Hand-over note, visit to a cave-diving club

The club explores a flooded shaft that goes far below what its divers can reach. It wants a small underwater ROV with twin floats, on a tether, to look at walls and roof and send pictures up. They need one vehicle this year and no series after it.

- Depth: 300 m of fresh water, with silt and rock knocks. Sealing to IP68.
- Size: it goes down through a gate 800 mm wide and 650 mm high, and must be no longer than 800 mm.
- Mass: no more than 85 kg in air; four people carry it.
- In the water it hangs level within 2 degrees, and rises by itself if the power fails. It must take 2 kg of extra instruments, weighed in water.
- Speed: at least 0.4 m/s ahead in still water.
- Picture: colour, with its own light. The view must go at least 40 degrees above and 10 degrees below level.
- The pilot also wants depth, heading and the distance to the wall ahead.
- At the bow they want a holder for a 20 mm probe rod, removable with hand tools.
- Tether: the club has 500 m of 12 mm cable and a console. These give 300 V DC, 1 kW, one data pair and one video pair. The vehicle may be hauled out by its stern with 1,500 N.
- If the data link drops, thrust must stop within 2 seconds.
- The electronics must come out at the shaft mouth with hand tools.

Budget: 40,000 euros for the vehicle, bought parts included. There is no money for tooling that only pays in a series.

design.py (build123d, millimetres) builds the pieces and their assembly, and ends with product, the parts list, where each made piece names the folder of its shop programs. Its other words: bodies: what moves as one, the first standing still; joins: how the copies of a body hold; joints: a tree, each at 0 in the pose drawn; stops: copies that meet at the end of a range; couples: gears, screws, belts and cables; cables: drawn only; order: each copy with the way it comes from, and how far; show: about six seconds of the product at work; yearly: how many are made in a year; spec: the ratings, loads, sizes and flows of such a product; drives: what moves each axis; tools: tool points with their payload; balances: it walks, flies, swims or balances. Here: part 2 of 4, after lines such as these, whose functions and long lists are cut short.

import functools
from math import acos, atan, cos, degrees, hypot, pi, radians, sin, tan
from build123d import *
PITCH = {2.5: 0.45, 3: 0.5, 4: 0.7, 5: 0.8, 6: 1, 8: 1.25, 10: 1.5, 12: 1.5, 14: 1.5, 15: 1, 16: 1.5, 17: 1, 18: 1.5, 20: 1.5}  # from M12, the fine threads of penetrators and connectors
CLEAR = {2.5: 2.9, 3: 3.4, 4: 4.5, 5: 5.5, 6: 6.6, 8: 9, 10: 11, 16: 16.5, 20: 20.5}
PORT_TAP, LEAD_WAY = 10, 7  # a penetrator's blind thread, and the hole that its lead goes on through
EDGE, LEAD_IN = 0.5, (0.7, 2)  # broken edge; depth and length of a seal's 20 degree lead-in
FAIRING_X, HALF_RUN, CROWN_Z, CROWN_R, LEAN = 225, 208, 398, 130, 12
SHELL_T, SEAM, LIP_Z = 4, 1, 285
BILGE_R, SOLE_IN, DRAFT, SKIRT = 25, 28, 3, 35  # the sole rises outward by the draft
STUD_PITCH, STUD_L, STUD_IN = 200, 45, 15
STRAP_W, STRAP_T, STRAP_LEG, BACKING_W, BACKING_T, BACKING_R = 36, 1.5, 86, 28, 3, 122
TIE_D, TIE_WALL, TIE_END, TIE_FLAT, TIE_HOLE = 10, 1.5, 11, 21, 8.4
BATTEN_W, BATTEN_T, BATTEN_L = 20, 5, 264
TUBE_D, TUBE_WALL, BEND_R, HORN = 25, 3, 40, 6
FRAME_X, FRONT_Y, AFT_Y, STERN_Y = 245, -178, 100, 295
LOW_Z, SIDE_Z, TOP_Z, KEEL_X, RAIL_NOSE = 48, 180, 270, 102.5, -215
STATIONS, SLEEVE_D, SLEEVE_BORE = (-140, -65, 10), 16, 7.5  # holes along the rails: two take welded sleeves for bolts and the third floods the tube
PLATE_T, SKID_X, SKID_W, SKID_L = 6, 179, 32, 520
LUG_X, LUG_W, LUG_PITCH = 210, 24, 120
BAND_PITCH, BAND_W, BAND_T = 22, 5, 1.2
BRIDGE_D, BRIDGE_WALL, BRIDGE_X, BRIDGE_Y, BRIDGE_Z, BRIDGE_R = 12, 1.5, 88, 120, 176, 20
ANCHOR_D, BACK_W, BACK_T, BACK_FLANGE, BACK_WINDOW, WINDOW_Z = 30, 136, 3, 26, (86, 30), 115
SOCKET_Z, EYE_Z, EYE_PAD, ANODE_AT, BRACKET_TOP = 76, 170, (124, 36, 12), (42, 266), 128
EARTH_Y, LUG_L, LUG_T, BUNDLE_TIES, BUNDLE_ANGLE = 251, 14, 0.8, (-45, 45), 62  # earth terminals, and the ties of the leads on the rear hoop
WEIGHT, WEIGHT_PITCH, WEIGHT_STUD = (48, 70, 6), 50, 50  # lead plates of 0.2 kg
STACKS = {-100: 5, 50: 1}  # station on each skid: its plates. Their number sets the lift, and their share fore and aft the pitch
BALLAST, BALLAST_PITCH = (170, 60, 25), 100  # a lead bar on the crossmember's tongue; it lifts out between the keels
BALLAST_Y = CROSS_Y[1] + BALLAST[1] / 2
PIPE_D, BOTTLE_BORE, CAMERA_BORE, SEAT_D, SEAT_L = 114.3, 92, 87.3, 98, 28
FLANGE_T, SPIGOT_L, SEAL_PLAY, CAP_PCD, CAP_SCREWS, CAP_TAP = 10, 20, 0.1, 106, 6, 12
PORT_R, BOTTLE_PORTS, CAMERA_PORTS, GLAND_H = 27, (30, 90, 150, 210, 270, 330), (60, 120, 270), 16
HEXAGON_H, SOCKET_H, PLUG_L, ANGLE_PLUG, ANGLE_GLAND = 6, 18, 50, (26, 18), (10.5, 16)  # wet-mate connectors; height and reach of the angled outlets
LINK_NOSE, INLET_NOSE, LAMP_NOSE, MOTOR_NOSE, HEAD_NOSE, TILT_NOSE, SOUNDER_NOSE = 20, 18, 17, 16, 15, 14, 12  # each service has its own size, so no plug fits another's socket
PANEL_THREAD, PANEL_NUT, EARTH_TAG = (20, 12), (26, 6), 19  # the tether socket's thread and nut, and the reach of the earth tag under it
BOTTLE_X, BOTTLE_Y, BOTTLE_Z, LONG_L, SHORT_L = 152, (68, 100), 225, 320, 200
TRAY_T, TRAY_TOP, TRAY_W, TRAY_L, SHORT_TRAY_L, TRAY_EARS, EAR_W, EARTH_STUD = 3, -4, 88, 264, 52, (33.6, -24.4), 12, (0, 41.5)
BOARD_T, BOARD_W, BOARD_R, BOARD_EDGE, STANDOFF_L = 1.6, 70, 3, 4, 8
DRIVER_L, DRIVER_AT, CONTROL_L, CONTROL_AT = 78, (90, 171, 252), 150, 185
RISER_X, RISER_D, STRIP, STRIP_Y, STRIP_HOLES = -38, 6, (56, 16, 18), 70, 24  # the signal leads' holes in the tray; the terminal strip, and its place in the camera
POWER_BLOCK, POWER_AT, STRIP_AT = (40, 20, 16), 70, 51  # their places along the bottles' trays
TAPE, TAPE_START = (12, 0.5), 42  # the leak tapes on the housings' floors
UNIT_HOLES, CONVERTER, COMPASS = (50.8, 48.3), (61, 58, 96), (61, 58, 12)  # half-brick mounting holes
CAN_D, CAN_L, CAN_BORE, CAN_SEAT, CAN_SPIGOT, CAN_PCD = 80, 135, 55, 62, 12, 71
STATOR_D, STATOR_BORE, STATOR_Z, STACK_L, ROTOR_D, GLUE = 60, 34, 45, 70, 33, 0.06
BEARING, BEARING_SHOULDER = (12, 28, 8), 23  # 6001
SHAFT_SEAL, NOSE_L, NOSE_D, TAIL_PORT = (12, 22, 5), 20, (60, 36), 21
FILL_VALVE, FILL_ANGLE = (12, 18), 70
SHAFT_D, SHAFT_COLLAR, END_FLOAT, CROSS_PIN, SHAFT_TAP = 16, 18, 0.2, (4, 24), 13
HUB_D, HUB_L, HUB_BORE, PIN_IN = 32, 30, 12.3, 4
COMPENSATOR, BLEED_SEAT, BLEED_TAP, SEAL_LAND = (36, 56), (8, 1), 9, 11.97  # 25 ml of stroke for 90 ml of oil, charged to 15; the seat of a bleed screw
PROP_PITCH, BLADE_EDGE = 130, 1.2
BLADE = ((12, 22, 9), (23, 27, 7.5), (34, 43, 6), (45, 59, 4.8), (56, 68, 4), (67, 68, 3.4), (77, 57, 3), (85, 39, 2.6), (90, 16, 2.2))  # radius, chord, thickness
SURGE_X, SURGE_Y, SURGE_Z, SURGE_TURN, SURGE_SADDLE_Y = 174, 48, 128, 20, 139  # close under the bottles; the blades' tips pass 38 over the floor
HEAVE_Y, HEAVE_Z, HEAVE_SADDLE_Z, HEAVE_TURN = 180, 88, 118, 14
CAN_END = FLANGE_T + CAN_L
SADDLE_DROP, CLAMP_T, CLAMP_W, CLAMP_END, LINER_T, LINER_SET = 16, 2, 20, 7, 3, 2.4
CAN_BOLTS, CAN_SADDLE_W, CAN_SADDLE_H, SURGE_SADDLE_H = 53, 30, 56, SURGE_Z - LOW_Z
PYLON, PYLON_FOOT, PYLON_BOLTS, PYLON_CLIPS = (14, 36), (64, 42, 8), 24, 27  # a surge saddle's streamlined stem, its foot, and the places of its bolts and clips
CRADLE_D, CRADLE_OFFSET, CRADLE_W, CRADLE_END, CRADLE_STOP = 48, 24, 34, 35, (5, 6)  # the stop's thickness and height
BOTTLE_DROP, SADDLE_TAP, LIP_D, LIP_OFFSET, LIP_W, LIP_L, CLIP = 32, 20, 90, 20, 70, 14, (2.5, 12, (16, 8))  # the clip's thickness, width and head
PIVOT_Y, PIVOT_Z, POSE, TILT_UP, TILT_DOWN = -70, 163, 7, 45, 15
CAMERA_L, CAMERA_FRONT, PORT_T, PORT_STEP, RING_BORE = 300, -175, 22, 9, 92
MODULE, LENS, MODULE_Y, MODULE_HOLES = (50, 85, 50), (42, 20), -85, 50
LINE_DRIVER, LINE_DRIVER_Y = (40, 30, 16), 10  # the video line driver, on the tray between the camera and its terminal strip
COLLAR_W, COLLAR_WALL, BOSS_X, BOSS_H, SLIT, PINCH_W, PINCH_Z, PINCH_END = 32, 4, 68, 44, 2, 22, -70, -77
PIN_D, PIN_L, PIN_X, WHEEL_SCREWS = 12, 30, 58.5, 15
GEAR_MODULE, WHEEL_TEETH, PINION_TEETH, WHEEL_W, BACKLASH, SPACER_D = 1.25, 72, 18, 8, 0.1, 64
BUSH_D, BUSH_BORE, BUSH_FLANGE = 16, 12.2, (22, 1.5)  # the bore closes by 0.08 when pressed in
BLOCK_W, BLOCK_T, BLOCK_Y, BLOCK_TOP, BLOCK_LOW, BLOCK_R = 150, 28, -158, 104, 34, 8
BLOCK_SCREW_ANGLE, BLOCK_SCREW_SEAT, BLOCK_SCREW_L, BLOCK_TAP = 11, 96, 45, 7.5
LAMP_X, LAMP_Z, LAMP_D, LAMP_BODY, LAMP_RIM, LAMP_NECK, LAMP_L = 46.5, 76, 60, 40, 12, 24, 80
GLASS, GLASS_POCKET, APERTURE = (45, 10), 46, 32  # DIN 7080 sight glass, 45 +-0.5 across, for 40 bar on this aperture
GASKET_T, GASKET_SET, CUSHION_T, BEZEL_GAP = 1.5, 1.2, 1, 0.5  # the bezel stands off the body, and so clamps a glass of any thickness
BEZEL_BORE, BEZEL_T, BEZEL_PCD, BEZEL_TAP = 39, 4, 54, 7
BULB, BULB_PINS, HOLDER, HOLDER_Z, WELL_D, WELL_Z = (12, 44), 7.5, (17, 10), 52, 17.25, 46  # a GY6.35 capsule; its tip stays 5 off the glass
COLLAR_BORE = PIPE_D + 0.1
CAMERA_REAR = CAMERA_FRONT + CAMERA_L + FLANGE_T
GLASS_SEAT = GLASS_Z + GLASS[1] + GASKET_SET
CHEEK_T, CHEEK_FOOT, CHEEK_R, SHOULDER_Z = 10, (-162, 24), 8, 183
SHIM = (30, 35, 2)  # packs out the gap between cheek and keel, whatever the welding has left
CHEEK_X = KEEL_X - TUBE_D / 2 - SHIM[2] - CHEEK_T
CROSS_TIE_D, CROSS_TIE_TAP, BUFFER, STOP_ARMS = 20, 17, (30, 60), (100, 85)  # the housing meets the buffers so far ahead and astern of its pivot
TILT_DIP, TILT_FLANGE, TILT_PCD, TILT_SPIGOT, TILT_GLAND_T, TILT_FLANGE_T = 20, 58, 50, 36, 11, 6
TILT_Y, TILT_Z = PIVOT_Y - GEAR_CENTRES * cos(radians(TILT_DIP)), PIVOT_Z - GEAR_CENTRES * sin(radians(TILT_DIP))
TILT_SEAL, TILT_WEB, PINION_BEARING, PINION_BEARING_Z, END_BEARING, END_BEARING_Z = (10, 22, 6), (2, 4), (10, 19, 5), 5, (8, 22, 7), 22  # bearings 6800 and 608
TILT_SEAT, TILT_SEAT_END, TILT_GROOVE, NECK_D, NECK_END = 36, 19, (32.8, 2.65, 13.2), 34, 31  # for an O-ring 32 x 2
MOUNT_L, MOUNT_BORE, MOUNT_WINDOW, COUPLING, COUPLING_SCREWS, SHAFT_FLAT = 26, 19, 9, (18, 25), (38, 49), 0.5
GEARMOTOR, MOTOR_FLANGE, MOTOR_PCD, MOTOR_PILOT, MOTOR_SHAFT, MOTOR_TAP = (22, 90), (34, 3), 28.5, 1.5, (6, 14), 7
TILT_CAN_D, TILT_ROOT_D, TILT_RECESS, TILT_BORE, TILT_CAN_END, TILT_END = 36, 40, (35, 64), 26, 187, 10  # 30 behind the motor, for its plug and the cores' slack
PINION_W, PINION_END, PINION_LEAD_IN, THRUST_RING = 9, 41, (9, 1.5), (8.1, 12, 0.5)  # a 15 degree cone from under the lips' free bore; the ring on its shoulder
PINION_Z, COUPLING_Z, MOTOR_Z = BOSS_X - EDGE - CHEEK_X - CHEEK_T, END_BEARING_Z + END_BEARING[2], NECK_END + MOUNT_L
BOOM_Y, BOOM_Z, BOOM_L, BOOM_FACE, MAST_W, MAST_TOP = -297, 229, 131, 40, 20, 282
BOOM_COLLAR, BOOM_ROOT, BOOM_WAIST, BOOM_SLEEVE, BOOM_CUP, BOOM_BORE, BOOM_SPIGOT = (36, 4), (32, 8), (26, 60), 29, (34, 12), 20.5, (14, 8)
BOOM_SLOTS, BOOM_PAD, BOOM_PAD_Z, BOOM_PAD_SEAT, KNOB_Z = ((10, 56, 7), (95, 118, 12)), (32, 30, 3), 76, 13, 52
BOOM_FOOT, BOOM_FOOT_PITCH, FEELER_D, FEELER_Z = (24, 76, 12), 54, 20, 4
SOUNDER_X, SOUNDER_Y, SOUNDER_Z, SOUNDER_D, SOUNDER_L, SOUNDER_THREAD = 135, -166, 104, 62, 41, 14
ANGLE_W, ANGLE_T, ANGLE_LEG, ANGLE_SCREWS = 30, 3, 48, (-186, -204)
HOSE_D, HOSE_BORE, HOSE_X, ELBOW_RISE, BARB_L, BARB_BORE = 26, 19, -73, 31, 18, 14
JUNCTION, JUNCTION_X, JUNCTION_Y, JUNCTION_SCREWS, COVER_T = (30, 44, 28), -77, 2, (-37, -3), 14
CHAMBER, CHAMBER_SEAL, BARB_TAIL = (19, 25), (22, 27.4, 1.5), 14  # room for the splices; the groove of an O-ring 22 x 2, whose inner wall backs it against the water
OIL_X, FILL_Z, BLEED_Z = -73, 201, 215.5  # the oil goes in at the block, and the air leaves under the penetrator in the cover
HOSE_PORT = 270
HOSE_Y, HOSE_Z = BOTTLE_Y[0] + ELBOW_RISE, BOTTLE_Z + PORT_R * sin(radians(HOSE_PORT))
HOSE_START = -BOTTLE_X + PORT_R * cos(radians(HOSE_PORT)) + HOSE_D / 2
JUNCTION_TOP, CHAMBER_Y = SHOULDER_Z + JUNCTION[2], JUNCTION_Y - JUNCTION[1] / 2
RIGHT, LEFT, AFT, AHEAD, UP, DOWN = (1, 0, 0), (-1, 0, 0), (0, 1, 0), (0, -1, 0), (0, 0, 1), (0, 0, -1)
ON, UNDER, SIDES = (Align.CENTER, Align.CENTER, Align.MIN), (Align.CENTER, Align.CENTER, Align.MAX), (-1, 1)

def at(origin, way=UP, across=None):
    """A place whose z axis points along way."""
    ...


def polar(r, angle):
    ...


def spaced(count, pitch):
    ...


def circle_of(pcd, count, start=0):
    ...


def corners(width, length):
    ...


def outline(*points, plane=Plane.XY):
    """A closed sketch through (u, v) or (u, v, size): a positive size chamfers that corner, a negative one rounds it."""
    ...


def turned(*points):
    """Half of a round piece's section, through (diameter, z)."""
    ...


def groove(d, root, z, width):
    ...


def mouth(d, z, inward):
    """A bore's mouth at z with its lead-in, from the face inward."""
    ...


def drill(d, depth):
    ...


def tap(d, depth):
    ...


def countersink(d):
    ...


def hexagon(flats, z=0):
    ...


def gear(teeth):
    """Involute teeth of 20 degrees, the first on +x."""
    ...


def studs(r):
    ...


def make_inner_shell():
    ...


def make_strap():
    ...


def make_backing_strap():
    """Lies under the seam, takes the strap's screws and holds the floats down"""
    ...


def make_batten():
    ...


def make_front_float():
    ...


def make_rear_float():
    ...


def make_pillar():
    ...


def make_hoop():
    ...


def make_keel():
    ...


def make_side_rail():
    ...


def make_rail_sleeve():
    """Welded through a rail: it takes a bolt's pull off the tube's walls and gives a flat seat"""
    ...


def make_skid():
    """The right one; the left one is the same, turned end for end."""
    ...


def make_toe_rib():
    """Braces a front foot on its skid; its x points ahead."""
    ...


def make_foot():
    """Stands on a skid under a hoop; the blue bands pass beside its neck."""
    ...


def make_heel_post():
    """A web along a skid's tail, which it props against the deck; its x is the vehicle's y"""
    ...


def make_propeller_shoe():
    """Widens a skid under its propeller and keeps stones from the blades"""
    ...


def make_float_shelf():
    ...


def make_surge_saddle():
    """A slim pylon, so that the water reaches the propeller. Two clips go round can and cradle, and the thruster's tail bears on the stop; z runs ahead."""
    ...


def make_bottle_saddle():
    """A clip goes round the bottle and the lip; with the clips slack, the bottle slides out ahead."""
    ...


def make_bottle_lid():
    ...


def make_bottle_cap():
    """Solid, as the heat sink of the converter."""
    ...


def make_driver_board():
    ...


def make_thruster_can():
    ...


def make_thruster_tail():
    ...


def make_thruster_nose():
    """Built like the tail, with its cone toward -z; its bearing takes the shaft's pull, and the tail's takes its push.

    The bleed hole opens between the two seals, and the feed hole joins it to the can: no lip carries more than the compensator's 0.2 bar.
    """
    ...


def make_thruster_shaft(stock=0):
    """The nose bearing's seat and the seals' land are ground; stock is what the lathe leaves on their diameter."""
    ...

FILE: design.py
def propeller(hand):
    """Two broad blades along x; the slot in the hub takes the cross pin."""
    with BuildPart() as prop:
        for r, chord, thick in BLADE:
            with BuildSketch(Plane((r, 0, HUB_L / 2), (0, *polar(1, hand * degrees(atan(PROP_PITCH / (2 * pi * r))))), RIGHT)):
                with BuildLine():
                    for s in SIDES:
                        ThreePointArc((-chord / 2, s * BLADE_EDGE / 2), (0, s * thick / 2), (chord / 2, s * BLADE_EDGE / 2))
                        Line((s * chord / 2, -BLADE_EDGE / 2), (s * chord / 2, BLADE_EDGE / 2))
                make_face()
        blade = loft()
        add(blade, rotation=(0, 0, 180))
        revolve(turned((0, 0), (HUB_D, 0, 1), (HUB_D, HUB_L, -4), (0, HUB_L)), Axis.Z)
        Hole(HUB_BORE / 2)
        Box(CROSS_PIN[0] + 0.3, CROSS_PIN[1] + 1, PIN_IN + CROSS_PIN[0] / 2, align=ON, mode=Mode.SUBTRACT)
    return prop.part


def make_right_propeller():
    return propeller(1)


def make_left_propeller():
    return propeller(-1)


# ---------------------------------------------------------------- camera head: flat pieces are seen from ahead, y up, z ahead


def collar_outline():
    with BuildSketch() as shape:
        Circle(PIPE_D / 2 + COLLAR_WALL)
        Rectangle(2 * BOSS_X, BOSS_H)
        Rectangle(PINCH_W, -PINCH_END, align=(Align.CENTER, Align.MAX))
        fillet([v for v in shape.vertices() if abs(hypot(v.X, v.Y) - PIPE_D / 2 - COLLAR_WALL) < 0.01], 6.5)
    return shape.sketch


def make_collar():
    with BuildPart() as collar:
        with BuildSketch():
            add(collar_outline())
            Circle(COLLAR_BORE / 2, mode=Mode.SUBTRACT)
            Rectangle(SLIT, -PINCH_END, align=(Align.CENTER, Align.MAX), mode=Mode.SUBTRACT)
        extrude(amount=COLLAR_W / 2, both=True)
        with Locations(at((0, 0, 0), RIGHT)):
            Hole((PIN_D - 0.02) / 2)
        with Locations(*(at((BOSS_X, s * WHEEL_SCREWS, 0), RIGHT) for s in SIDES)):
            drill(4, 16)
        with Locations(at((PINCH_W / 2, PINCH_Z, 0), RIGHT)):
            drill(CLEAR[5], PINCH_W / 2)
            drill(5, PINCH_W)
    return collar.part


def make_tilt_wheel():
    with BuildPart() as wheel:
        extrude(gear(WHEEL_TEETH), WHEEL_W, dir=UP)
        Hole((PIN_D + 0.03) / 2)
        with Locations(*((0, s * WHEEL_SCREWS, WHEEL_W) for s in SIDES)):
            drill(CLEAR[4], WHEEL_W)
            countersink(4)
    return wheel.part


def make_pinion():
    """Cut on its own shaft, which runs in the gland's two ball bearings; the shoulder and its ring take the water's thrust into the outer one."""
    shoulder_z = END_BEARING_Z - THRUST_RING[2]
    land, seat, teeth_end, land_end = PINION_BEARING[0] + 0.005, END_BEARING[0] + 0.005, PINION_Z + PINION_W, PINION_BEARING_Z + PINION_BEARING[2]
    with BuildPart() as pinion:
        extrude(Pos(0, 0, PINION_Z) * gear(PINION_TEETH), PINION_W, dir=UP)
        revolve(turned((0, teeth_end), (land, teeth_end), (land, land_end), (land - 0.2, land_end + 1), (land - 0.2, shoulder_z - PINION_LEAD_IN[1]), (PINION_LEAD_IN[0], shoulder_z), (seat, shoulder_z),
                       (seat, COUPLING_Z), (seat - 0.03, COUPLING_Z + 1), (seat - 0.03, PINION_END, EDGE), (0, PINION_END)), Axis.Z)
        with Locations((END_BEARING[0] / 2, 0, COUPLING_SCREWS[0] - 3)):
            Box(2 * SHAFT_FLAT, END_BEARING[0], COUPLING[1], align=ON, mode=Mode.SUBTRACT)
    return pinion.part


def make_pivot_spacer():
    with BuildPart() as spacer:
        revolve(turned((BUSH_BORE, 0, EDGE), (SPACER_D, 0, 1), (SPACER_D, WHEEL_W, 1), (BUSH_BORE, WHEEL_W, EDGE)), Axis.Z)
    return spacer.part


def make_pivot_bush():
    d, t = BUSH_FLANGE
    with BuildPart() as bush:
        revolve(turned((BUSH_BORE, -t, EDGE), (d, -t), (d, 0), (BUSH_D + 0.08, 0), (BUSH_D + 0.08, CHEEK_T, EDGE), (BUSH_BORE, CHEEK_T)), Axis.Z)
    return bush.part


def block_screws():
    """The seats of the screws that hold the lamp block on the housing, pointing outward."""
    return [at((*polar(BLOCK_SCREW_SEAT, 90 + s * BLOCK_SCREW_ANGLE), BLOCK_T / 2), (*polar(1, 90 + s * BLOCK_SCREW_ANGLE), 0)) for s in SIDES]


def make_lamp_block():
    with BuildPart() as block:
        with BuildSketch():
            with Locations((0, (BLOCK_TOP + BLOCK_LOW) / 2)):
                RectangleRounded(BLOCK_W, BLOCK_TOP - BLOCK_LOW, BLOCK_R)
            Circle(PIPE_D / 2, mode=Mode.SUBTRACT)
            with Locations(*((s * LAMP_X, LAMP_Z) for s in SIDES)):
                Circle(LAMP_BODY / 2 + 0.05, mode=Mode.SUBTRACT)
        extrude(amount=BLOCK_T)
        with Locations(*(at((s * LAMP_X, BLOCK_TOP, BLOCK_T / 2), AFT) for s in SIDES)):
            drill(5, BLOCK_TOP - LAMP_Z)
        with Locations(*block_screws()):
            drill(CLEAR[4], BLOCK_SCREW_L)
            Cylinder(4, BLOCK_TOP, align=ON, mode=Mode.SUBTRACT)
    return block.part


def make_lamp_body():
    """z runs astern from its mouth. The water presses the glass on its gasket; the polished hollow is the reflector."""
    floor = HOLDER_Z + HOLDER[1]
    with BuildPart() as body:
        with BuildSketch(Plane.XZ):
            with BuildLine():
                Polyline((APERTURE / 2, GLASS_SEAT), (GLASS_POCKET / 2, GLASS_SEAT), (GLASS_POCKET / 2, EDGE), (GLASS_POCKET / 2 + EDGE, 0), (LAMP_D / 2 - EDGE, 0), (LAMP_D / 2, EDGE), (LAMP_D / 2, LAMP_RIM))
                RadiusArc((LAMP_D / 2, LAMP_RIM), (LAMP_BODY / 2 + 1, LAMP_NECK), -16)
                Polyline((LAMP_BODY / 2 + 1, LAMP_NECK), (LAMP_BODY / 2, LAMP_NECK), (LAMP_BODY / 2, LAMP_L - 16))
                RadiusArc((LAMP_BODY / 2, LAMP_L - 16), (11, LAMP_L), -19)
                Polyline((11, LAMP_L), (LEAD_WAY / 2, LAMP_L), (LEAD_WAY / 2, floor), (WELL_D / 2, floor), (WELL_D / 2, WELL_Z))
                RadiusArc((WELL_D / 2, WELL_Z), (APERTURE / 2, GLASS_SEAT), 90)
            make_face()
        revolve(axis=Axis.Z)
        with Locations((0, 0, LAMP_L)):
            tap(12, PORT_TAP)
        with Locations(*(at((x, y, 0), DOWN) for x, y in circle_of(BEZEL_PCD, 3, 30))):
            tap(2.5, BEZEL_TAP)
    return body.part


def make_bezel():
    with BuildPart() as bezel:
        revolve(turned((BEZEL_BORE, 0), (LAMP_D, 0, 0.3), (LAMP_D, BEZEL_T, 0.3), (BEZEL_BORE, BEZEL_T, 3)), Axis.Z)
        with Locations(*((x, y, BEZEL_T) for x, y in circle_of(BEZEL_PCD, 3, 90))):
            drill(CLEAR[2.5], BEZEL_T)
    return bezel.part


def make_lamp_gasket():
    """Between the glass's inner face and its seat"""
    with BuildPart() as gasket:
        with BuildSketch():
            Circle(GLASS[0] / 2)
            Circle(APERTURE / 2, mode=Mode.SUBTRACT)
        extrude(amount=GASKET_T)
    return gasket.part


# ---------------------------------------------------------------- cradle: a cheek's x and y are the vehicle's y and z


def stop_place(arm, pitch):
    """The axis of a buffer that the housing meets at arm ahead of its pivot, when it looks up by pitch."""
    along, across = polar(1, pitch)
    reach = (PIPE_D + BUFFER[0]) / 2
    return PIVOT_Y - arm * along - reach * across, PIVOT_Z + arm * across - reach * along


CROSS_TIES = [stop_place(STOP_ARMS[0], -TILT_DOWN), stop_place(-STOP_ARMS[1], TILT_UP)]
CHEEK_TAPS = [(y, LOW_Z, 6) for y in STATIONS[::2]]


def cheek(top, taps, outer_face):
    low = LOW_Z - TUBE_D / 2
    with BuildPart() as plate:
        extrude(outline((CHEEK_FOOT[0], low, -CHEEK_R), (CHEEK_FOOT[1], low, -CHEEK_R), *top), CHEEK_T, dir=UP)
        with BuildSketch():
            add(outline((-108, 78, -CHEEK_R), (-14, 78, -CHEEK_R), (-30, 116, -CHEEK_R), (-88, 116, -CHEEK_R)))
            with Locations((PIVOT_Y, PIVOT_Z)):
                Circle(BUSH_D / 2)
            for y, z, d in taps:
                with Locations((y, z)):
                    Circle(d / 2)
        extrude(amount=CHEEK_T, mode=Mode.SUBTRACT)
        with Locations(*(at((y, z, outer_face), UP if outer_face else DOWN) for y, z in CROSS_TIES)):
            drill(CLEAR[6], CHEEK_T)
            countersink(6)
    return plate.part


RIGHT_CHEEK_TAPS = CHEEK_TAPS + [(TILT_Y + y, TILT_Z + z, 4) for y, z in circle_of(TILT_PCD, 4, 45)] + [(y, SOUNDER_Z, 5) for y in ANGLE_SCREWS]
LEFT_CHEEK_TAPS = CHEEK_TAPS + [(BOOM_Y, BOOM_Z + s * BOOM_FOOT_PITCH / 2, 5) for s in SIDES]


def make_right_cheek():
    top, nose = PIVOT_Z + 30, SOUNDER_Y - ANGLE_LEG - 2
    with BuildPart() as plate:
        add(cheek([(CHEEK_FOOT[1], 80, -20), (PIVOT_Y + 36, top, -25), (TILT_Y - 32, top, -20), (TILT_Y - 32, 150, -15), (nose, 128, -12), (nose, 84, -CHEEK_R), (CHEEK_FOOT[0], 76, -CHEEK_R)], RIGHT_CHEEK_TAPS, CHEEK_T))
        with Locations((TILT_Y, TILT_Z)):
            Hole((TILT_SPIGOT + 0.02) / 2)
    return plate.part


def make_left_cheek():
    """Runs on ahead as the mast that carries the boom."""
    a, b = BOOM_Y - MAST_W / 2, BOOM_Y + MAST_W / 2
    with BuildPart() as plate:
        add(cheek([(CHEEK_FOOT[1], 80, -20), (JUNCTION_Y + 4, SHOULDER_Z, -3), (PIVOT_Y - 30, SHOULDER_Z, -20), (-160, 122, -30), (b, 186, -12),
                   (b, MAST_TOP, -3), (a, MAST_TOP, -3), (a, 164, -15), (CHEEK_FOOT[0], 80, -CHEEK_R)], LEFT_CHEEK_TAPS, 0))
        with Locations(*(at((y, SHOULDER_Z, CHEEK_T / 2), AFT) for y in JUNCTION_SCREWS)):
            tap(4, CAP_TAP)
    return plate.part


def make_cross_tie():
    """Its faced ends set the cheeks apart and square, so the head's end play owes nothing to the welded frame."""
    with BuildPart() as tie:
        revolve(turned((0, -CHEEK_X), (CROSS_TIE_D, -CHEEK_X, EDGE), (CROSS_TIE_D, CHEEK_X, EDGE), (0, CHEEK_X)), Axis.Z)
        with Locations(at((0, 0, -CHEEK_X), DOWN), Pos(0, 0, CHEEK_X)):
            tap(6, CROSS_TIE_TAP)
    return tie.part


def make_tilt_gland():
    """z runs outward from the cheek's outer face. A web backs the two lip seals in its spigot; the bearings lie dry behind it, one in the flange and one in the neck."""
    spigot, land, inner, outer = TILT_SPIGOT - 0.02, TILT_SEAT - SEAL_PLAY, PINION_BEARING[1] - 0.01, END_BEARING[1] + 0.01
    way, relief = TILT_SEAL[0] + 0.5, PINION_BEARING[1] - 3
    with BuildPart() as gland:
        revolve(turned((TILT_SEAL[1], -CHEEK_T, 0.3), (spigot, -CHEEK_T, EDGE), (spigot, 0), (TILT_FLANGE, 0, EDGE), (TILT_FLANGE, TILT_GLAND_T, EDGE), (land, TILT_GLAND_T),
                       *groove(land, TILT_GROOVE[0], TILT_GROOVE[2], TILT_GROOVE[1]), (land, TILT_SEAT_END - 1), (NECK_D, TILT_SEAT_END), (NECK_D, NECK_END, 0.3), (outer, NECK_END, 0.3), (outer, END_BEARING_Z),
                       (inner, END_BEARING_Z, 0.3), (inner, PINION_BEARING_Z), (relief, PINION_BEARING_Z), (relief, TILT_WEB[1]), (way, TILT_WEB[1]), (way, TILT_WEB[0]), (TILT_SEAL[1], TILT_WEB[0])), Axis.Z)
        with Locations(*((x, y, TILT_GLAND_T) for x, y in circle_of(TILT_PCD, 4, 45))):
            drill(CLEAR[4], TILT_GLAND_T)
        with Locations(*((x, y, NECK_END) for x, y in circle_of(MOTOR_PCD, 2))):
            tap(3, MOTOR_TAP)
    return gland.part


def make_motor_mount():
    """Its spigot shuts the outer bearing in; the windows let a key reach the coupling"""
    spigot, bore = END_BEARING[1] - 0.03, MOUNT_BORE + 0.03
    with BuildPart() as mount:
        revolve(turned((bore, COUPLING_Z), (spigot, COUPLING_Z, 0.3), (spigot, NECK_END), (NECK_D, NECK_END, 0.3), (NECK_D, MOTOR_Z, 0.3), (bore, MOTOR_Z, 0.3)), Axis.Z)
        with Locations(*((x, y, MOTOR_Z) for x, y in circle_of(MOTOR_PCD, 2))):
            drill(CLEAR[3], MOUNT_L)
        with Locations(*(at((0, NECK_D / 2, z), AFT) for z in COUPLING_SCREWS)):
            drill(MOUNT_WINDOW, NECK_D / 2)
    return mount.part


def make_tilt_can():
    """Slides over the motor onto the gland's O-ring."""
    a, b, (recess, floor), end = TILT_GLAND_T, TILT_GLAND_T + TILT_FLANGE_T, TILT_RECESS, TILT_CAN_END - TILT_END
    with BuildPart() as can:
        revolve(turned((TILT_FLANGE, a, EDGE), (TILT_FLANGE, b, EDGE), (TILT_ROOT_D + 2, b), (TILT_ROOT_D, b + 8), (TILT_ROOT_D, floor + 1), (TILT_CAN_D, floor + 5), (TILT_CAN_D, TILT_CAN_END, 1.5), (12, TILT_CAN_END), (12, end),
                       (TILT_BORE, end), (TILT_BORE, floor), (recess, floor), (recess, TILT_SEAT_END + 1), (TILT_SEAT, TILT_SEAT_END), *mouth(TILT_SEAT, a, 1)[::-1]), Axis.Z)
        with Locations(*((x, y, b) for x, y in circle_of(TILT_PCD, 4, 45))):
            drill(CLEAR[4], TILT_FLANGE_T)
    return can.part


# ---------------------------------------------------------------- boom, sounder bracket and hose


def make_boom():
    """z runs outward from its foot; the slots and the pad's seat face +x."""
    cup = BOOM_L - BOOM_CUP[1]
    with BuildPart() as boom:
        revolve(turned((0, -BOOM_SPIGOT[1]), (BOOM_SPIGOT[0], -BOOM_SPIGOT[1], EDGE), (BOOM_SPIGOT[0], 0), (BOOM_COLLAR[0], 0), BOOM_COLLAR, BOOM_ROOT, BOOM_WAIST, (BOOM_SLEEVE, BOOM_WAIST[1]), (BOOM_SLEEVE, cup),
                       (BOOM_CUP[0], cup), (BOOM_CUP[0], BOOM_L, -4), (BOOM_BORE, BOOM_L, EDGE), (BOOM_BORE, FEELER_Z), (0, FEELER_Z)), Axis.Z)
        with BuildSketch(Plane.YZ):
            for a, b, width in BOOM_SLOTS:
                with Locations((0, (a + b) / 2)):
                    SlotOverall(b - a, width, rotation=90)
        extrude(amount=BOOM_ROOT[0], mode=Mode.SUBTRACT)
        with Locations(at((BOOM_PAD_SEAT, 0, BOOM_PAD_Z), RIGHT, UP)):
            Box(BOOM_PAD[0] + 1, BOOM_ROOT[0], BOOM_ROOT[0], align=ON, mode=Mode.SUBTRACT)
            drill(CLEAR[5], BOOM_PAD_SEAT)
        with Locations(at((0, 0, KNOB_Z), AHEAD)):
            drill(3, BOOM_ROOT[0])
    return boom.part


def make_boom_foot():
    with BuildPart() as foot:
        with BuildSketch():
            RectangleRounded(*BOOM_FOOT[:2], 8)
            Circle(BOOM_SPIGOT[0] / 2 + 0.05, mode=Mode.SUBTRACT)
            with GridLocations(0, BOOM_FOOT_PITCH, 1, 2):
                Circle(CLEAR[5] / 2, mode=Mode.SUBTRACT)
        extrude(amount=BOOM_FOOT[2])
    return foot.part


def make_boom_pad():
    with BuildPart() as pad:
        with BuildSketch():
            RectangleRounded(*BOOM_PAD[:2], 2)
            Circle(CLEAR[5] / 2, mode=Mode.SUBTRACT)
        extrude(amount=BOOM_PAD[2])
    return pad.part


def make_feeler():
    """The black rod that is stowed in the boom."""
    with BuildPart() as rod:
        revolve(turned((0, FEELER_Z), (FEELER_D, FEELER_Z, 1), (FEELER_D, BOOM_L, 1), (0, BOOM_L)), Axis.Z)
        with Locations(at((0, 0, BOOM_PAD_Z), RIGHT)):
            Hole(5 / 2)
    return rod.part


def make_sounder_bracket():
    """An angle along z: one leg on the cheek at x = 0, the other across at y = 0."""
    reach = SOUNDER_X - CHEEK_X - CHEEK_T
    end = reach + ANGLE_W / 2
    with BuildPart() as angle:
        extrude(outline((0, -ANGLE_LEG), (ANGLE_T, -ANGLE_LEG), (ANGLE_T, 0, -ANGLE_T), (end, 0), (end, ANGLE_T), (0, ANGLE_T, -2 * ANGLE_T)), ANGLE_W / 2, both=True)
        with Locations(at((reach, 0, 0), AHEAD)):
            drill(CLEAR[16], ANGLE_T)
        with Locations(*(at((0, y - SOUNDER_Y, 0), LEFT) for y in ANGLE_SCREWS)):
            drill(CLEAR[5], ANGLE_T)
    return angle.part


def junction_holes():
    """The hose's port, the seats of the fill and the bleed screw, and the two screw holes, each pointing outward."""
    return at((HOSE_X, JUNCTION_Y, HOSE_Z), AFT), [at((OIL_X, JUNCTION_Y - JUNCTION[1], z), AHEAD) for z in (FILL_Z, BLEED_Z)], [Pos(-CHEEK_X - CHEEK_T / 2, y, JUNCTION_TOP) for y in JUNCTION_SCREWS]


def make_junction_block():
    """The cores from the hose and the head's lead are spliced in its oil-filled chamber, from above; built where it stands."""
    hose, (fill, _), screws = junction_holes()
    with BuildPart() as block:
        with BuildSketch(Plane.XY.offset(SHOULDER_Z)):
            with Locations((JUNCTION_X, CHAMBER_Y)):
                RectangleRounded(*JUNCTION[:2], 2)
        extrude(amount=JUNCTION[2])
        with Locations((JUNCTION_X, CHAMBER_Y, JUNCTION_TOP)):
            drill(*CHAMBER)
            add(ring(*CHAMBER_SEAL), rotation=(180, 0, 0), mode=Mode.SUBTRACT)
        with Locations(hose):
            drill(12, BARB_TAIL + 2)
            drill(12 - PITCH[12], JUNCTION[1] / 2)
        with Locations(fill):
            drill(4, BLEED_TAP)
            drill(4 - PITCH[4], JUNCTION[1] / 2)
        with Locations(*screws):
            drill(CLEAR[4], JUNCTION[2])
    return block.part


def make_junction_cover():
    """Carries the penetrator of the head's lead and the bleed screw; the block's two screws hold it; built where it stands."""
    _, (_, bleed), screws = junction_holes()
    with BuildPart() as cover:
        with BuildSketch(Plane.XY.offset(JUNCTION_TOP)):
            with Locations((JUNCTION_X, CHAMBER_Y)):
                RectangleRounded(*JUNCTION[:2], 2)
                Circle(12 / 2, mode=Mode.SUBTRACT)
            with Locations(*(tuple(place.position)[:2] for place in screws)):
                Circle(CLEAR[4] / 2, mode=Mode.SUBTRACT)
        extrude(amount=COVER_T)
        with Locations(bleed):
            drill(4, BLEED_TAP)
            drill(4 - PITCH[4], JUNCTION[1] / 2)
    return cover.part


# ---------------------------------------------------------------- bought parts


def ring(bore, outside, high, inner_edge=0, outer_edge=0):
    inner, outer = [inner_edge] * bool(inner_edge), [outer_edge] * bool(outer_edge)
    with BuildPart() as part:
        revolve(turned((bore, 0, *inner), (outside, 0, *outer), (outside, high, *outer), (bore, high, *inner)), Axis.Z)
    return part.part


def make_screw(d, length, kind="cap"):
    head, dome = {2.5: 4.5, 3: 5.5, 4: 7, 5: 8.5, 6: 10, 8: 13}[d], min(1.9 * d, 14)
    key = {2.5: 2, 3: 2.5, 4: 3, 5: 4, 6: 5, 8: 6}[d] if kind == "cap" else d / 2 + (kind != "set") / 2
    top, shape = {"cap": (d, ((d, 0), (head, 0), (head, d, d / 10))), "button": (0.55 * d, ((d, 0), (dome, 0), (dome, 0.08 * d), (0.85 * dome, 0.33 * d), (0.42 * dome, 0.55 * d))),
                  "sunk": (0, ((d, -0.62 * d), (2.24 * d, 0))), "set": (0, ((d, 0),)), "rod": (0, ((d, 0, 0.6),))}[kind]
    with BuildPart() as screw:
        revolve(turned((0, -length), (d, -length, d / 10), *shape, (0, top)), Axis.Z)
        if kind != "rod":
            extrude(hexagon(key, top), 0.4 * d, dir=DOWN, mode=Mode.SUBTRACT)
    return screw.part


def make_nut(d, flats, high, insert=0):
    with BuildPart() as nut:
        extrude(hexagon(flats), high)
        revolve(turned((0, 0), (flats, 0), (1.16 * flats, high / 8), (1.16 * flats, high * 7 / 8), (flats, high), (0, high)), Axis.Z, mode=Mode.INTERSECT)
        if insert:
            Cylinder(0.46 * flats, high + insert, align=ON)
        Hole(d / 2)
    return nut.part


def make_wing_nut():
    with BuildPart() as nut:
        revolve(turned((0, 0), (12, 0), (9.6, 7.8), (0, 7.8)), Axis.Z)
        for s in SIDES:
            extrude(outline((s * 4, 1), (s * 15, 10, -3), (s * 15, 15.6, -2), (s * 9, 15.6, -2), (s * 4, 7), plane=Plane.XZ), 1.2, both=True)
        Hole(6 / 2)
    return nut.part


def make_o_ring(bore, cord):
    with BuildPart() as seal:
        Torus((bore + cord) / 2, cord / 2)
    return seal.part


def fitting(thread, flats, nose, high, bore, thread_l=8):
    """A hexagon body with its thread toward -z, and its own face seal."""
    with BuildPart() as part:
        extrude(hexagon(flats), min(high, HEXAGON_H))
        Cylinder(thread / 2, thread_l, align=UNDER)
        if nose:
            revolve(turned((0, 0), (nose, 0), (nose, high, 1), (0, high)), Axis.Z)
        if bore:
            Hole(bore / 2)
    return part.part


def make_compensator():
    """The water and a spring press on its diaphragm, so that the oil in a thruster stays just over the pressure outside"""
    d, high = COMPENSATOR
    with BuildPart() as part:
        revolve(turned((0, -8), (10, -8), (10, 0), (16, 0), (16, HEXAGON_H), (d, HEXAGON_H, 1), (d, high, 1.5), (0, high)), Axis.Z)
        extrude(hexagon(17), HEXAGON_H)
    return part.part


def plug_body(nose, *top):
    """A plug's section: the locking sleeve, which screws over a socket's nose, and then top."""
    return turned((0, SOCKET_H + 1), (nose, SOCKET_H + 1), (nose, HEXAGON_H), (nose + 4, HEXAGON_H, EDGE), *top)


def make_socket(nose, thread=12):
    return fitting(thread, 17 if nose < 17 else nose + 2, nose, SOCKET_H, 0)

def make_plug(nose, lead_d):
    """Its lead runs in as far as the contacts."""
    with BuildPart() as plug:
        revolve(plug_body(nose, (nose + 4, 28, 1), (nose - 1, 28), (lead_d + 4, PLUG_L), (0, PLUG_L)), Axis.Z)
        with Locations((0, 0, PLUG_L)):
            drill(lead_d + 1, PLUG_L)
    return plug.part


def make_tether_socket():
    """The tether plugs in on +z and the jumper on -z; the panel nut passes over the jumper's nose."""
    thread, length = PANEL_THREAD
    with BuildPart() as socket:
        add(fitting(thread, 27, 22, 34, 0, length))
        revolve(turned((0, 0), (INLET_NOSE, 0), (INLET_NOSE, HEXAGON_H - SOCKET_H - length, 1), (0, HEXAGON_H - SOCKET_H - length)), Axis.Z)
    return socket.part


def make_earth_tag():
    """Its tongue points along -y."""
    with BuildPart() as tag:
        with BuildSketch():
            Circle(PANEL_NUT[0] / 2)
            Rectangle(6, EARTH_TAG + 3, align=(Align.CENTER, Align.MAX))
            Circle(CLEAR[PANEL_THREAD[0]] / 2, mode=Mode.SUBTRACT)
        extrude(amount=LUG_T)
    return tag.part


def make_angle_penetrator():
    """Its lead leaves along +x; its body is set round before the hexagon is tightened."""
    rise, reach = ANGLE_GLAND
    with BuildPart() as gland:
        add(fitting(12, 17, 13, GLAND_H, 0))
        with Locations(at((0, 0, rise), RIGHT)):
            Cylinder(4.4, reach, align=ON)
    return gland.part


def make_angle_plug(nose):
    """Its lead leaves along +x."""
    rise, reach = ANGLE_PLUG
    with BuildPart() as plug:
        revolve(plug_body(nose, (nose + 4, rise + 8, -3), (0, rise + 8)), Axis.Z)
        with Locations(at((0, 0, rise), RIGHT)):
            Cylinder(5, reach, align=ON)
    return plug.part


def make_elbow_plug():
    """Its barb points along +x."""
    with BuildPart() as part:
        revolve(plug_body(HEAD_NOSE, (HEAD_NOSE + 4, HEXAGON_H + 12), (HOSE_BORE + 1, HEXAGON_H + 12), (HOSE_BORE + 1, ELBOW_RISE + 12, 2), (0, ELBOW_RISE + 12)), Axis.Z)
        with Locations(at((0, 0, ELBOW_RISE), LEFT)):
            Cylinder(HOSE_BORE / 2, HOSE_D / 2 + BARB_L, align=UNDER)
            drill(BARB_BORE, HOSE_D / 2 + BARB_L)
    return part.part


def make_hose_elbow():
    """Its barbs point along -x and -y."""
    with BuildPart() as part:
        for d, reach, mode in ((HOSE_D, HOSE_D / 2, Mode.ADD), (HOSE_BORE, HOSE_D / 2 + BARB_L, Mode.ADD), (BARB_BORE, HOSE_D / 2 + BARB_L, Mode.SUBTRACT)):
            with BuildLine() as path:
                if reach > HOSE_D / 2:
                    FilletPolyline((-reach, 0), (0, 0), (0, -reach), radius=HOSE_D / 2)
                else:
                    RadiusArc((-reach, 0), (0, -reach), reach)
            with BuildSketch(Plane.YZ.offset(-reach)):
                Circle(d / 2 - 0.2 * (d == HOSE_D))
            sweep(path=path.line, mode=mode)
    return part.part


def make_band(d, thick, width, head):
    """A tie or worm-drive clip round z, with its head on +y."""
    with BuildPart() as band:
        with BuildSketch():
            Circle(d / 2 + thick)
            with Locations((0, d / 2 + head[1] / 2)):
                RectangleRounded(*head, 1)
            Circle(d / 2, mode=Mode.SUBTRACT)
        extrude(amount=width / 2, both=True)
    return band.part


def make_liner():
    with BuildPart() as liner:
        with BuildSketch():
            Circle(CAN_D / 2 + LINER_SET)
            Circle(CAN_D / 2 + LINER_SET - LINER_T, mode=Mode.SUBTRACT)
            split(bisect_by=Plane.XZ, keep=Keep.BOTTOM)
        extrude(amount=CLAMP_W / 2, both=True)
    return liner.part


def make_grommet():
    """Guards a signal lead where it passes the board tray"""
    lip = RISER_D + 2
    with BuildPart() as grommet:
        revolve(turned((3, 1), (lip, 1, 0.3), (lip, 0), (RISER_D, 0), (RISER_D, -TRAY_T), (lip, -TRAY_T), (RISER_D - 1, -TRAY_T - 1.5), (3, -TRAY_T - 1.5)), Axis.Z)
    return grommet.part


def make_tube_plug():
    """Bonded in; its hole lets the rail flood and drain"""
    bore = TUBE_D - 2 * TUBE_WALL - 0.3
    with BuildPart() as plug:
        revolve(turned((5, 4), (TUBE_D, 4, -2), (TUBE_D, 0), (bore, 0), (bore, -12, 1), (bore - 4, -12), (bore - 4, 0), (5, 0)), Axis.Z)
    return plug.part


def make_tie(d, bight, offset, thick=BAND_T, width=BAND_W, head=None):
    """Round a tube, and over what lies on it toward +y, offset from its axis; a clip has its head on -y."""
    lean = degrees(acos((d - bight) / 2 / offset))
    with BuildPart() as tie:
        with BuildSketch():
            if head:
                with Locations((0, -(d + head[1]) / 2 - 1)):
                    RectangleRounded(*head, 1)
            for grow, mode in ((thick, Mode.ADD), (0, Mode.SUBTRACT)):
                (x0, y0), (x1, y1) = polar(d / 2 + grow, 90 - lean), polar(bight / 2 + grow, 90 - lean)
                Circle(d / 2 + grow, mode=mode)
                add(outline((x0, y0), (x1, y1 + offset), (-x1, y1 + offset), (-x0, y0)), mode=mode)
                with Locations((0, offset)):
                    Circle(bight / 2 + grow, mode=mode)
        extrude(amount=width / 2, both=True)
    return tie.part


def make_leak_tape(bore, start, end):
    """Lies along a housing's floor, on -y; a few drops between its two conductors give the alarm"""
    with BuildPart() as tape:
        with BuildSketch(Plane.XY.offset(start)):
            Circle(bore / 2)
            Circle(bore / 2 - TAPE[1], mode=Mode.SUBTRACT)
            Rectangle(TAPE[0], bore, align=(Align.CENTER, Align.MAX), mode=Mode.INTERSECT)
        extrude(amount=end - start)
    return tape.part


def make_shim():
    """Drops over its bolt, with the slot toward -y"""
    with BuildPart() as shim:
        with BuildSketch():
            with Locations((0, SHIM[1] / 2 - TUBE_D / 2)):
                RectangleRounded(*SHIM[:2], 3)
            with Locations((0, -TUBE_D / 2)):
                SlotOverall(TUBE_D + CLEAR[6], CLEAR[6], rotation=90, mode=Mode.SUBTRACT)
        extrude(amount=SHIM[2])
    return shim.part


def make_coupling():
    """Its nose bears on the outer bearing's inner ring; it slips before a knock on the head can strip the gears"""
    d, end = COUPLING[0], COUPLING_Z + COUPLING[1]
    with BuildPart() as coupling:
        revolve(turned((END_BEARING[0] + 0.01, COUPLING_Z), (11, COUPLING_Z), (11, COUPLING_Z + 2.5), (d, COUPLING_Z + 2.5, EDGE), (d, end, EDGE), (MOTOR_SHAFT[0] + 0.02, end), (MOTOR_SHAFT[0] + 0.02, PINION_END + 1),
                       (END_BEARING[0] + 0.01, PINION_END + 1)), Axis.Z)
        with Locations(*(at((d / 2, 0, z), RIGHT) for z in COUPLING_SCREWS)):
            drill(4, d / 2)
    return coupling.part


def make_earth_lug():
    """Its barrel points along +y."""
    with BuildPart() as lug:
        Cylinder(4, LUG_T, align=ON)
        Box(4, LUG_L, LUG_T, align=(Align.CENTER, Align.MIN, Align.MIN))
        with Locations(at((0, LUG_L, 2.2), AFT)):
            Cylinder(2, 6, align=UNDER)
        Hole(4.3 / 2)
    return lug.part


def make_stator():
    with BuildPart() as stator:
        revolve(turned((STATOR_BORE, 0), (STATOR_BORE + 2, 0), (STATOR_BORE + 2, -8), (CAN_BORE - 2, -8, 2), (CAN_BORE - 2, 0), (STATOR_D, 0, EDGE), (STATOR_D, STACK_L, EDGE), (CAN_BORE - 2, STACK_L), (CAN_BORE - 2, STACK_L + 8, 2),
                       (STATOR_BORE + 2, STACK_L + 8), (STATOR_BORE + 2, STACK_L), (STATOR_BORE, STACK_L)), Axis.Z)
    return stator.part


def make_gearmotor():
    way = MOTOR_SHAFT[0] + 0.1
    with BuildPart() as motor:
        revolve(turned((way, -MOTOR_PILOT), (MOUNT_BORE, -MOTOR_PILOT), (MOUNT_BORE, 0), (MOTOR_FLANGE[0], 0), MOTOR_FLANGE, (GEARMOTOR[0], MOTOR_FLANGE[1]), (*GEARMOTOR, 1), (0, GEARMOTOR[1]), (0, 8), (way, 8)), Axis.Z)
        with Locations(*((x, y, MOTOR_FLANGE[1]) for x, y in circle_of(MOTOR_PCD, 2))):
            drill(CLEAR[3], MOTOR_FLANGE[1])
    return motor.part


def make_gearmotor_shaft():
    d, length = MOTOR_SHAFT
    with BuildPart() as shaft:
        revolve(turned((0, -length), (d, -length, EDGE), (d, 7.9), (0, 7.9)), Axis.Z)
        with Locations((d / 2, 0, -length)):
            Box(2 * SHAFT_FLAT, d, length - 3, align=ON, mode=Mode.SUBTRACT)
    return shaft.part


def cased_unit(size):
    """An electronic unit on a 4 mm baseplate, with its corners free for the screws."""
    with BuildPart() as unit:
        Box(*size, align=ON)
        with Locations(*((x, y, 4) for x, y in corners(*UNIT_HOLES))):
            Box(11, 11, size[2], align=ON, mode=Mode.SUBTRACT)
            drill(CLEAR[3], 4)
    return unit.part


def make_camera_module():
    with BuildPart() as module:
        Box(*MODULE)
        with Locations(at((0, -MODULE[1] / 2, 0), AHEAD)):
            Cylinder(LENS[0] / 2, LENS[1], align=ON)
        with Locations(*(at((0, s * MODULE_HOLES / 2, -MODULE[2] / 2), DOWN) for s in SIDES)):
            drill(3, 7)
    return module.part


def make_terminals(size):
    with BuildPart() as strip:
        Box(*size, align=ON)
        with Locations(*(at((x, 0, 0), DOWN) for x in spaced(2, STRIP_HOLES))):
            drill(3, 7)
    return strip.part


def make_line_driver():
    """Feeds the camera's picture, balanced, into the tether's twisted pair; it is screwed down like the terminal strip"""
    return make_terminals(LINE_DRIVER)


def make_bulb():
    d, tip = BULB[0], BULB_PINS - BULB[1]
    with BuildPart() as bulb:
        revolve(turned((0, 0), (d, 0, 1), (d, tip, -5), (0, tip)), Axis.Z)
        with GridLocations(6.35, 0, 2, 1):
            Cylinder(0.6, BULB_PINS, align=ON)
    return bulb.part


def make_bulb_holder():
    with BuildPart() as holder:
        add(ring(0, *HOLDER, 0, EDGE))
        with GridLocations(6.35, 0, 2, 1):
            Cylinder(0.6, 8, align=ON, mode=Mode.SUBTRACT)
    return holder.part


def make_sounder():
    """Its face looks along +z from its mounting shoulder; its tail is a socket, over which the panel nut passes."""
    end = HEXAGON_H - SOCKET_H - SOUNDER_THREAD
    with BuildPart() as sounder:
        revolve(turned((0, end), (SOUNDER_NOSE, end, 1), (SOUNDER_NOSE, -SOUNDER_THREAD), (16, -SOUNDER_THREAD), (16, 0), (22, 0), (22, 6), (SOUNDER_D, SOUNDER_L - 20), (SOUNDER_D, SOUNDER_L, -3), (0, SOUNDER_L)), Axis.Z)
    return sounder.part


def make_knob():
    with BuildPart() as knob:
        with Locations((0, 0, 9)):
            Sphere(4)
        Cylinder(1.5, 8, align=ON)
    return knob.part


def make_eye_bolt():
    with BuildPart() as eye:
        revolve(turned((0, -17), (10, -17, 1), (10, 0), (25, 0), (25, 4), (14, 9), (0, 9)), Axis.Z)
        with Locations(at((0, 0, 23), RIGHT)):
            Torus(17.5, 5)
    return eye.part


def make_trim_weight():
    """A plate of the right stacks, flush with its skid's outer edge."""
    with BuildPart() as weight:
        with Locations(((SKID_W - WEIGHT[0]) / 2, 0)):
            Box(*WEIGHT, align=ON)
        fillet(weight.edges().filter_by(Axis.Z), 4)
        with GridLocations(0, WEIGHT_PITCH, 1, 2):
            Hole(CLEAR[6] / 2)
    return weight.part


def make_ballast():
    with BuildPart() as bar:
        Box(*BALLAST, align=ON)
        fillet(bar.edges().filter_by(Axis.Z), 6)
        with GridLocations(BALLAST_PITCH, 0, 2, 1):
            Hole(CLEAR[6] / 2)
    return bar.part


# ---------------------------------------------------------------- places

FAIRINGS = [Pos(-FAIRING_X, 0, 0), Pos(FAIRING_X, 0, 0)]
ABOUT = Rot(0, 0, 180)
FLIP = Rot(0, 180, 0)
THRUSTERS = [at((-SURGE_X, SURGE_Y, SURGE_Z), AFT, RIGHT), at((SURGE_X, SURGE_Y, SURGE_Z), AFT, LEFT), at((0, HEAVE_Y, HEAVE_Z), UP, AHEAD)]
ROTORS = [place * Rot(0, 0, turn) for place, turn in zip(THRUSTERS, (SURGE_TURN, SURGE_TURN, HEAVE_TURN))]
NOSES = [place * Rot(0, 0, turn) * Pos(0, 0, CAN_END + FLANGE_T) * FLIP for place, turn in zip(THRUSTERS, (90, -90, 0))]  # the surge pair's bleed screws lie underneath, in line with the clips' bights and astern of them
SURGE_SADDLES, CAN_SADDLE = [at((s * SURGE_X, SURGE_SADDLE_Y, SURGE_Z), AHEAD, RIGHT) for s in SIDES], at((0, HEAVE_Y, HEAVE_SADDLE_Z), UP, LEFT)
PYLON_SEATS = [place * at((s * PYLON_BOLTS, PYLON_FOOT[2] - SURGE_SADDLE_H, 0), AFT) for place in SURGE_SADDLES for s in SIDES]
BOTTLE_STATIONS = [(s, y) for s, ys in ((-1, STATIONS[::2]), (1, STATIONS[1:])) for y in ys]
BOTTLE_SADDLES = [at((s * BOTTLE_X, y, BOTTLE_Z), (0, way, 0), (0, 0, -s * way)) for (s, y), way in zip(BOTTLE_STATIONS, 2 * SIDES)]  # the lips of a pair face apart
SLEEVES = [at((s * KEEL_X, y, LOW_Z), (s, 0, 0)) for s in SIDES for y in STATIONS[::2]] + [at((s * FRAME_X, y, z), (s, 0, 0)) for z in (SIDE_Z, TOP_Z) for s, y in BOTTLE_STATIONS]
BOLT_SEATS = [place * Pos(0, 0, TUBE_D / 2) for place in SLEEVES]
BOTTLES = [at((s * BOTTLE_X, y, BOTTLE_Z), AHEAD, RIGHT) for s, y in zip(SIDES, BOTTLE_Y)]
BOTTLE_CAPS = [place * Pos(0, 0, length + 2 * FLANGE_T) * FLIP for place, length in zip(BOTTLES, (LONG_L, SHORT_L))]
HEAD = Pos(0, PIVOT_Y, PIVOT_Z) * Rot(POSE, 0, 0)
CAMERA = HEAD * at((0, CAMERA_REAR, 0), AHEAD, RIGHT)
PORT = CAMERA * Pos(0, 0, FLANGE_T + CAMERA_L - PORT_T)
COLLAR = HEAD * at((0, 0, 0), AHEAD, RIGHT)
BLOCK = HEAD * at((0, BLOCK_Y + BLOCK_T, 0), AHEAD, RIGHT)
LAMPS = [HEAD * at((s * LAMP_X, BLOCK_Y - LAMP_NECK, LAMP_Z), AFT, RIGHT) for s in SIDES]
WHEEL = HEAD * at((BOSS_X, 0, 0), RIGHT, AHEAD)
TILT = at((CHEEK_X + CHEEK_T, TILT_Y, TILT_Z), RIGHT, AFT)
MOTOR = TILT * Pos(0, 0, MOTOR_Z)
PINION = TILT * Rot(0, 0, TILT_DIP + 180 / PINION_TEETH + (TILT_DIP - POSE) * WHEEL_TEETH / PINION_TEETH)
BOOM_FOOT_AT = at((-CHEEK_X - CHEEK_T, BOOM_Y, BOOM_Z), LEFT, AHEAD)
BOOM = BOOM_FOOT_AT * Pos(0, 0, BOOM_FOOT[2]) * Rot(0, 0, BOOM_FACE)
PAD = BOOM * at((BOOM_PAD_SEAT, 0, BOOM_PAD_Z), RIGHT, UP)
BACK = at((0, STERN_Y + BACK_T / 2, LOW_Z), AHEAD, RIGHT)
DRIVERS = [BOTTLES[0] * at((0, TRAY_TOP - TRAY_T + STANDOFF_L, z), AFT, LEFT) for z in DRIVER_AT]
CONTROL = BOTTLES[0] * at((0, TRAY_TOP - STANDOFF_L, CONTROL_AT), AHEAD, RIGHT)
SOLE_TOP = PLATE_T + SHELL_T + (LUG_X + BATTEN_W / 2 - FAIRING_X + SOLE_IN) * tan(radians(DRAFT))
STRAP_TOP = CROWN_R + STRAP_T
STUD_SEATS = [f * place * Pos(0, 0, 2 * TIE_WALL * (k == 0)) for f in FAIRINGS for k, place in enumerate(studs(STRAP_TOP))]
INNER_FACE = FLANGE_T + SPIGOT_L
EYE = BACK * at((0, EYE_Z - LOW_Z, 0), DOWN, RIGHT)
EARTHS = [Pos(0, EARTH_Y, LOW_Z), BOTTLES[1] * Pos(*EARTH_STUD, INNER_FACE) * Rot(0, 0, 120)]
PLATES = [Pos(s * SKID_X, y, PLATE_T + k * WEIGHT[2]) * turn for k in range(max(STACKS.values())) for y, count in STACKS.items() if k < count for s, turn in zip(SIDES, (ABOUT, Pos()))]
WEIGHT_SEATS = [Pos(s * SKID_X, y + t * WEIGHT_PITCH / 2, PLATE_T + count * WEIGHT[2]) for y, count in STACKS.items() for s in SIDES for t in SIDES] \
    + [Pos(x, BALLAST_Y, PLATE_T + BALLAST[2]) for x in spaced(2, BALLAST_PITCH)]
TETHER, SOUNDER = BACK * Pos(0, SOCKET_Z - LOW_Z, 0), at((SOUNDER_X, SOUNDER_Y, SOUNDER_Z), AHEAD)
TERMINALS = [BOTTLES[0] * at((0, TRAY_TOP - TRAY_T, POWER_AT), AHEAD, RIGHT), BOTTLES[1] * at((0, TRAY_TOP, POWER_AT), AFT, RIGHT), BOTTLES[1] * at((0, TRAY_TOP - TRAY_T, STRIP_AT), AHEAD, RIGHT)]


def port(lid, angle=None):
    """A socket's seat on a lid, pointing outward."""
    return lid * at((*(polar(PORT_R, angle) if angle is not None else (0, 0)), 0), DOWN, RIGHT)


def bolted(lid, pcd, count, start=0):
    return [lid * at((x, y, 0), DOWN) for x, y in circle_of(pcd, count, start)]


# A lead is potted at one end at most, in a unit that can be spun onto it; its other end is a plug, and the jumper and the sounder's lead have two.
# The sockets' tails get their board plugs inside the lids.
LEAD_PORTS = [t * at((TAIL_PORT, 0, 0), DOWN) for t in THRUSTERS] + [lamp * Pos(0, 0, LAMP_L) for lamp in LAMPS] + [Pos(JUNCTION_X, CHAMBER_Y, JUNCTION_TOP + COVER_T)]
TILT_PORT = TILT * Pos(0, 0, TILT_CAN_END) * Rot(0, 0, -90)
MOTOR_SOCKETS, TILT_SOCKET = [port(BOTTLES[0], a) for a in (30, 90, 150)], port(BOTTLES[0], 210)
INLET_SOCKETS = [port(BOTTLES[1], 150), TETHER * Pos(0, 0, PANEL_THREAD[1] - HEXAGON_H)]
SOUNDER_SOCKETS = [port(BOTTLES[1], 210), SOUNDER * at((0, 0, HEXAGON_H - SOUNDER_THREAD), DOWN)]
LAMP_SOCKET, HEAD_SOCKETS = port(CAMERA, CAMERA_PORTS[0]), [port(BOTTLES[0], HOSE_PORT), port(CAMERA, CAMERA_PORTS[1])]
PLUG_PORTS = [port(BOTTLES[0], 330)] + [port(BOTTLES[1], a) for a in (30, 90, 330)] + [port(CAMERA, 270)]
BLEEDS = [nose * at((BLEED_SEAT[1] - CAN_D / 2, 0, FLANGE_T / 2), LEFT) for nose in NOSES] + junction_holes()[1]
HOSES = [at((HOSE_START, HOSE_Y, HOSE_Z), RIGHT, AFT), at((HOSE_X, JUNCTION_Y + HEXAGON_H, HOSE_Z), AFT, RIGHT)]

if __name__ == "__main__":
    hoop, keel, side_rail, skid, foot, shelf = make_hoop(), make_keel(), make_side_rail(), make_skid(), make_foot(), make_float_shelf()
    inner_shell, strap, backing, batten, pillar = make_inner_shell(), make_strap(), make_backing_strap(), make_batten(), make_pillar()
    front_float, rear_float = make_front_float(), make_rear_float()
    surge_saddle, bottle_saddle, shoe, cross_tie = make_surge_saddle(), make_bottle_saddle(), make_propeller_shoe(), make_cross_tie()
    can, tail, nose, shaft, right_prop = make_thruster_can(), make_thruster_tail(), make_thruster_nose(), make_thruster_shaft(), make_right_propeller()
    lid, cap, driver, bush, lamp_body, bezel, gasket = make_bottle_lid(), make_bottle_cap(), make_driver_board(), make_pivot_bush(), make_lamp_body(), make_bezel(), make_lamp_gasket()
    stator, rotor, inner_ring, outer_ring = make_stator(), ring(SHAFT_D + GLUE, ROTOR_D, STACK_L, EDGE), ring(BEARING[0], 17.1, BEARING[2], 0.3), ring(17.7, *BEARING[1:], 0, 0.3)
    shaft_seal, tilt_seal, can_o_ring, cap_o_ring = ring(*SHAFT_SEAL, 0, EDGE), ring(*TILT_SEAL, 0, EDGE), make_o_ring(57, 3), make_o_ring(92, 3.5)
    penetrator, plug, compensator = fitting(12, 17, 13, GLAND_H, 6.4), fitting(12, 17, 0, HEXAGON_H, 0), make_compensator()
    socket, head_socket, link_socket, fill_valve = make_socket(MOTOR_NOSE), make_socket(HEAD_NOSE), make_socket(LINK_NOSE, 16), fitting(8, FILL_VALVE[0], 10, FILL_VALVE[1], 0)
    lead_plug, link_plug, inlet_plug, sounder_plug = make_plug(MOTOR_NOSE, 6), make_plug(LINK_NOSE, 10), make_plug(INLET_NOSE, 6), make_plug(SOUNDER_NOSE, 5)
    power_block, strip = make_terminals(POWER_BLOCK), make_terminals(STRIP)
    cross_pin, pivot_pin, standoff, glass = ring(0, *CROSS_PIN, 0, 0.4), ring(0, PIN_D, PIN_L, 0, 1.2), ring(3, 4.2, STANDOFF_L), ring(0, *GLASS, 0, 0.3)
    bulb, holder, cushion, weight, anode = make_bulb(), make_bulb_holder(), ring(BEZEL_BORE, GLASS[0], CUSHION_T), make_trim_weight(), ring(CLEAR[6], 40, 14)
    band, hose_clip, bottle_clip = make_band(TUBE_D, BAND_T, BAND_W, (6, 5)), make_band(HOSE_D, 0.7, 9, (14, 7)), make_tie(PIPE_D, LIP_D, LIP_OFFSET, *CLIP)
    bundle_tie, riser_tie, bridge_tie = make_tie(TUBE_D, TUBE_D - 1, TUBE_D / 2), make_tie(BRIDGE_D, 22, 5.5), make_tie(BRIDGE_D, 13, 9.5)
    sleeve, heel_post, toe_rib, earth_lug, shim, buffer = make_rail_sleeve(), make_heel_post(), make_toe_rib(), make_earth_lug(), make_shim(), ring(CROSS_TIE_D - 0.6, *BUFFER)
    surge_clip, grommet, tube_plug = make_tie(CAN_D, CRADLE_D, CRADLE_OFFSET, *CLIP), make_grommet(), make_tube_plug()
    m2_5x10, m3x8, m3x10, m3x35, m4x6, m4x8, m4x12, m4x20, m4x25, m4x45, m4x50 = (make_screw(*size) for size in ((2.5, 10), (3, 8), (3, 10), (3, 35), (4, 6), (4, 8), (4, 12), (4, 20), (4, 25), (4, BLOCK_SCREW_L), (4, 50)))
    m5x10, m5x12, m5x20, m6x16, m6x20, m6x40, m6x45, m6x50, m8_button = (make_screw(*size) for size in ((5, 10), (5, 12), (5, 20), (6, 16), (6, 20), (6, 40), (6, 45), (6, 50), (8, 20, "button")))
    m3_button, m5_button, m4_sunk, m5_sunk, m6_sunk = make_screw(3, 6, "button"), make_screw(5, 10, "button"), make_screw(4, 16, "sunk"), make_screw(5, 16, "sunk"), make_screw(6, 25, "sunk")
    m4_set, m5_set, stud, weight_stud = make_screw(4, 5, "set"), make_screw(5, 16, "set"), make_screw(8, STUD_L, "rod"), make_screw(6, WEIGHT_STUD, "rod")
    m5_nut, m8_nut, wing_nut = make_nut(5, 8, 4.7), make_nut(8, 13, 6.8), make_wing_nut()
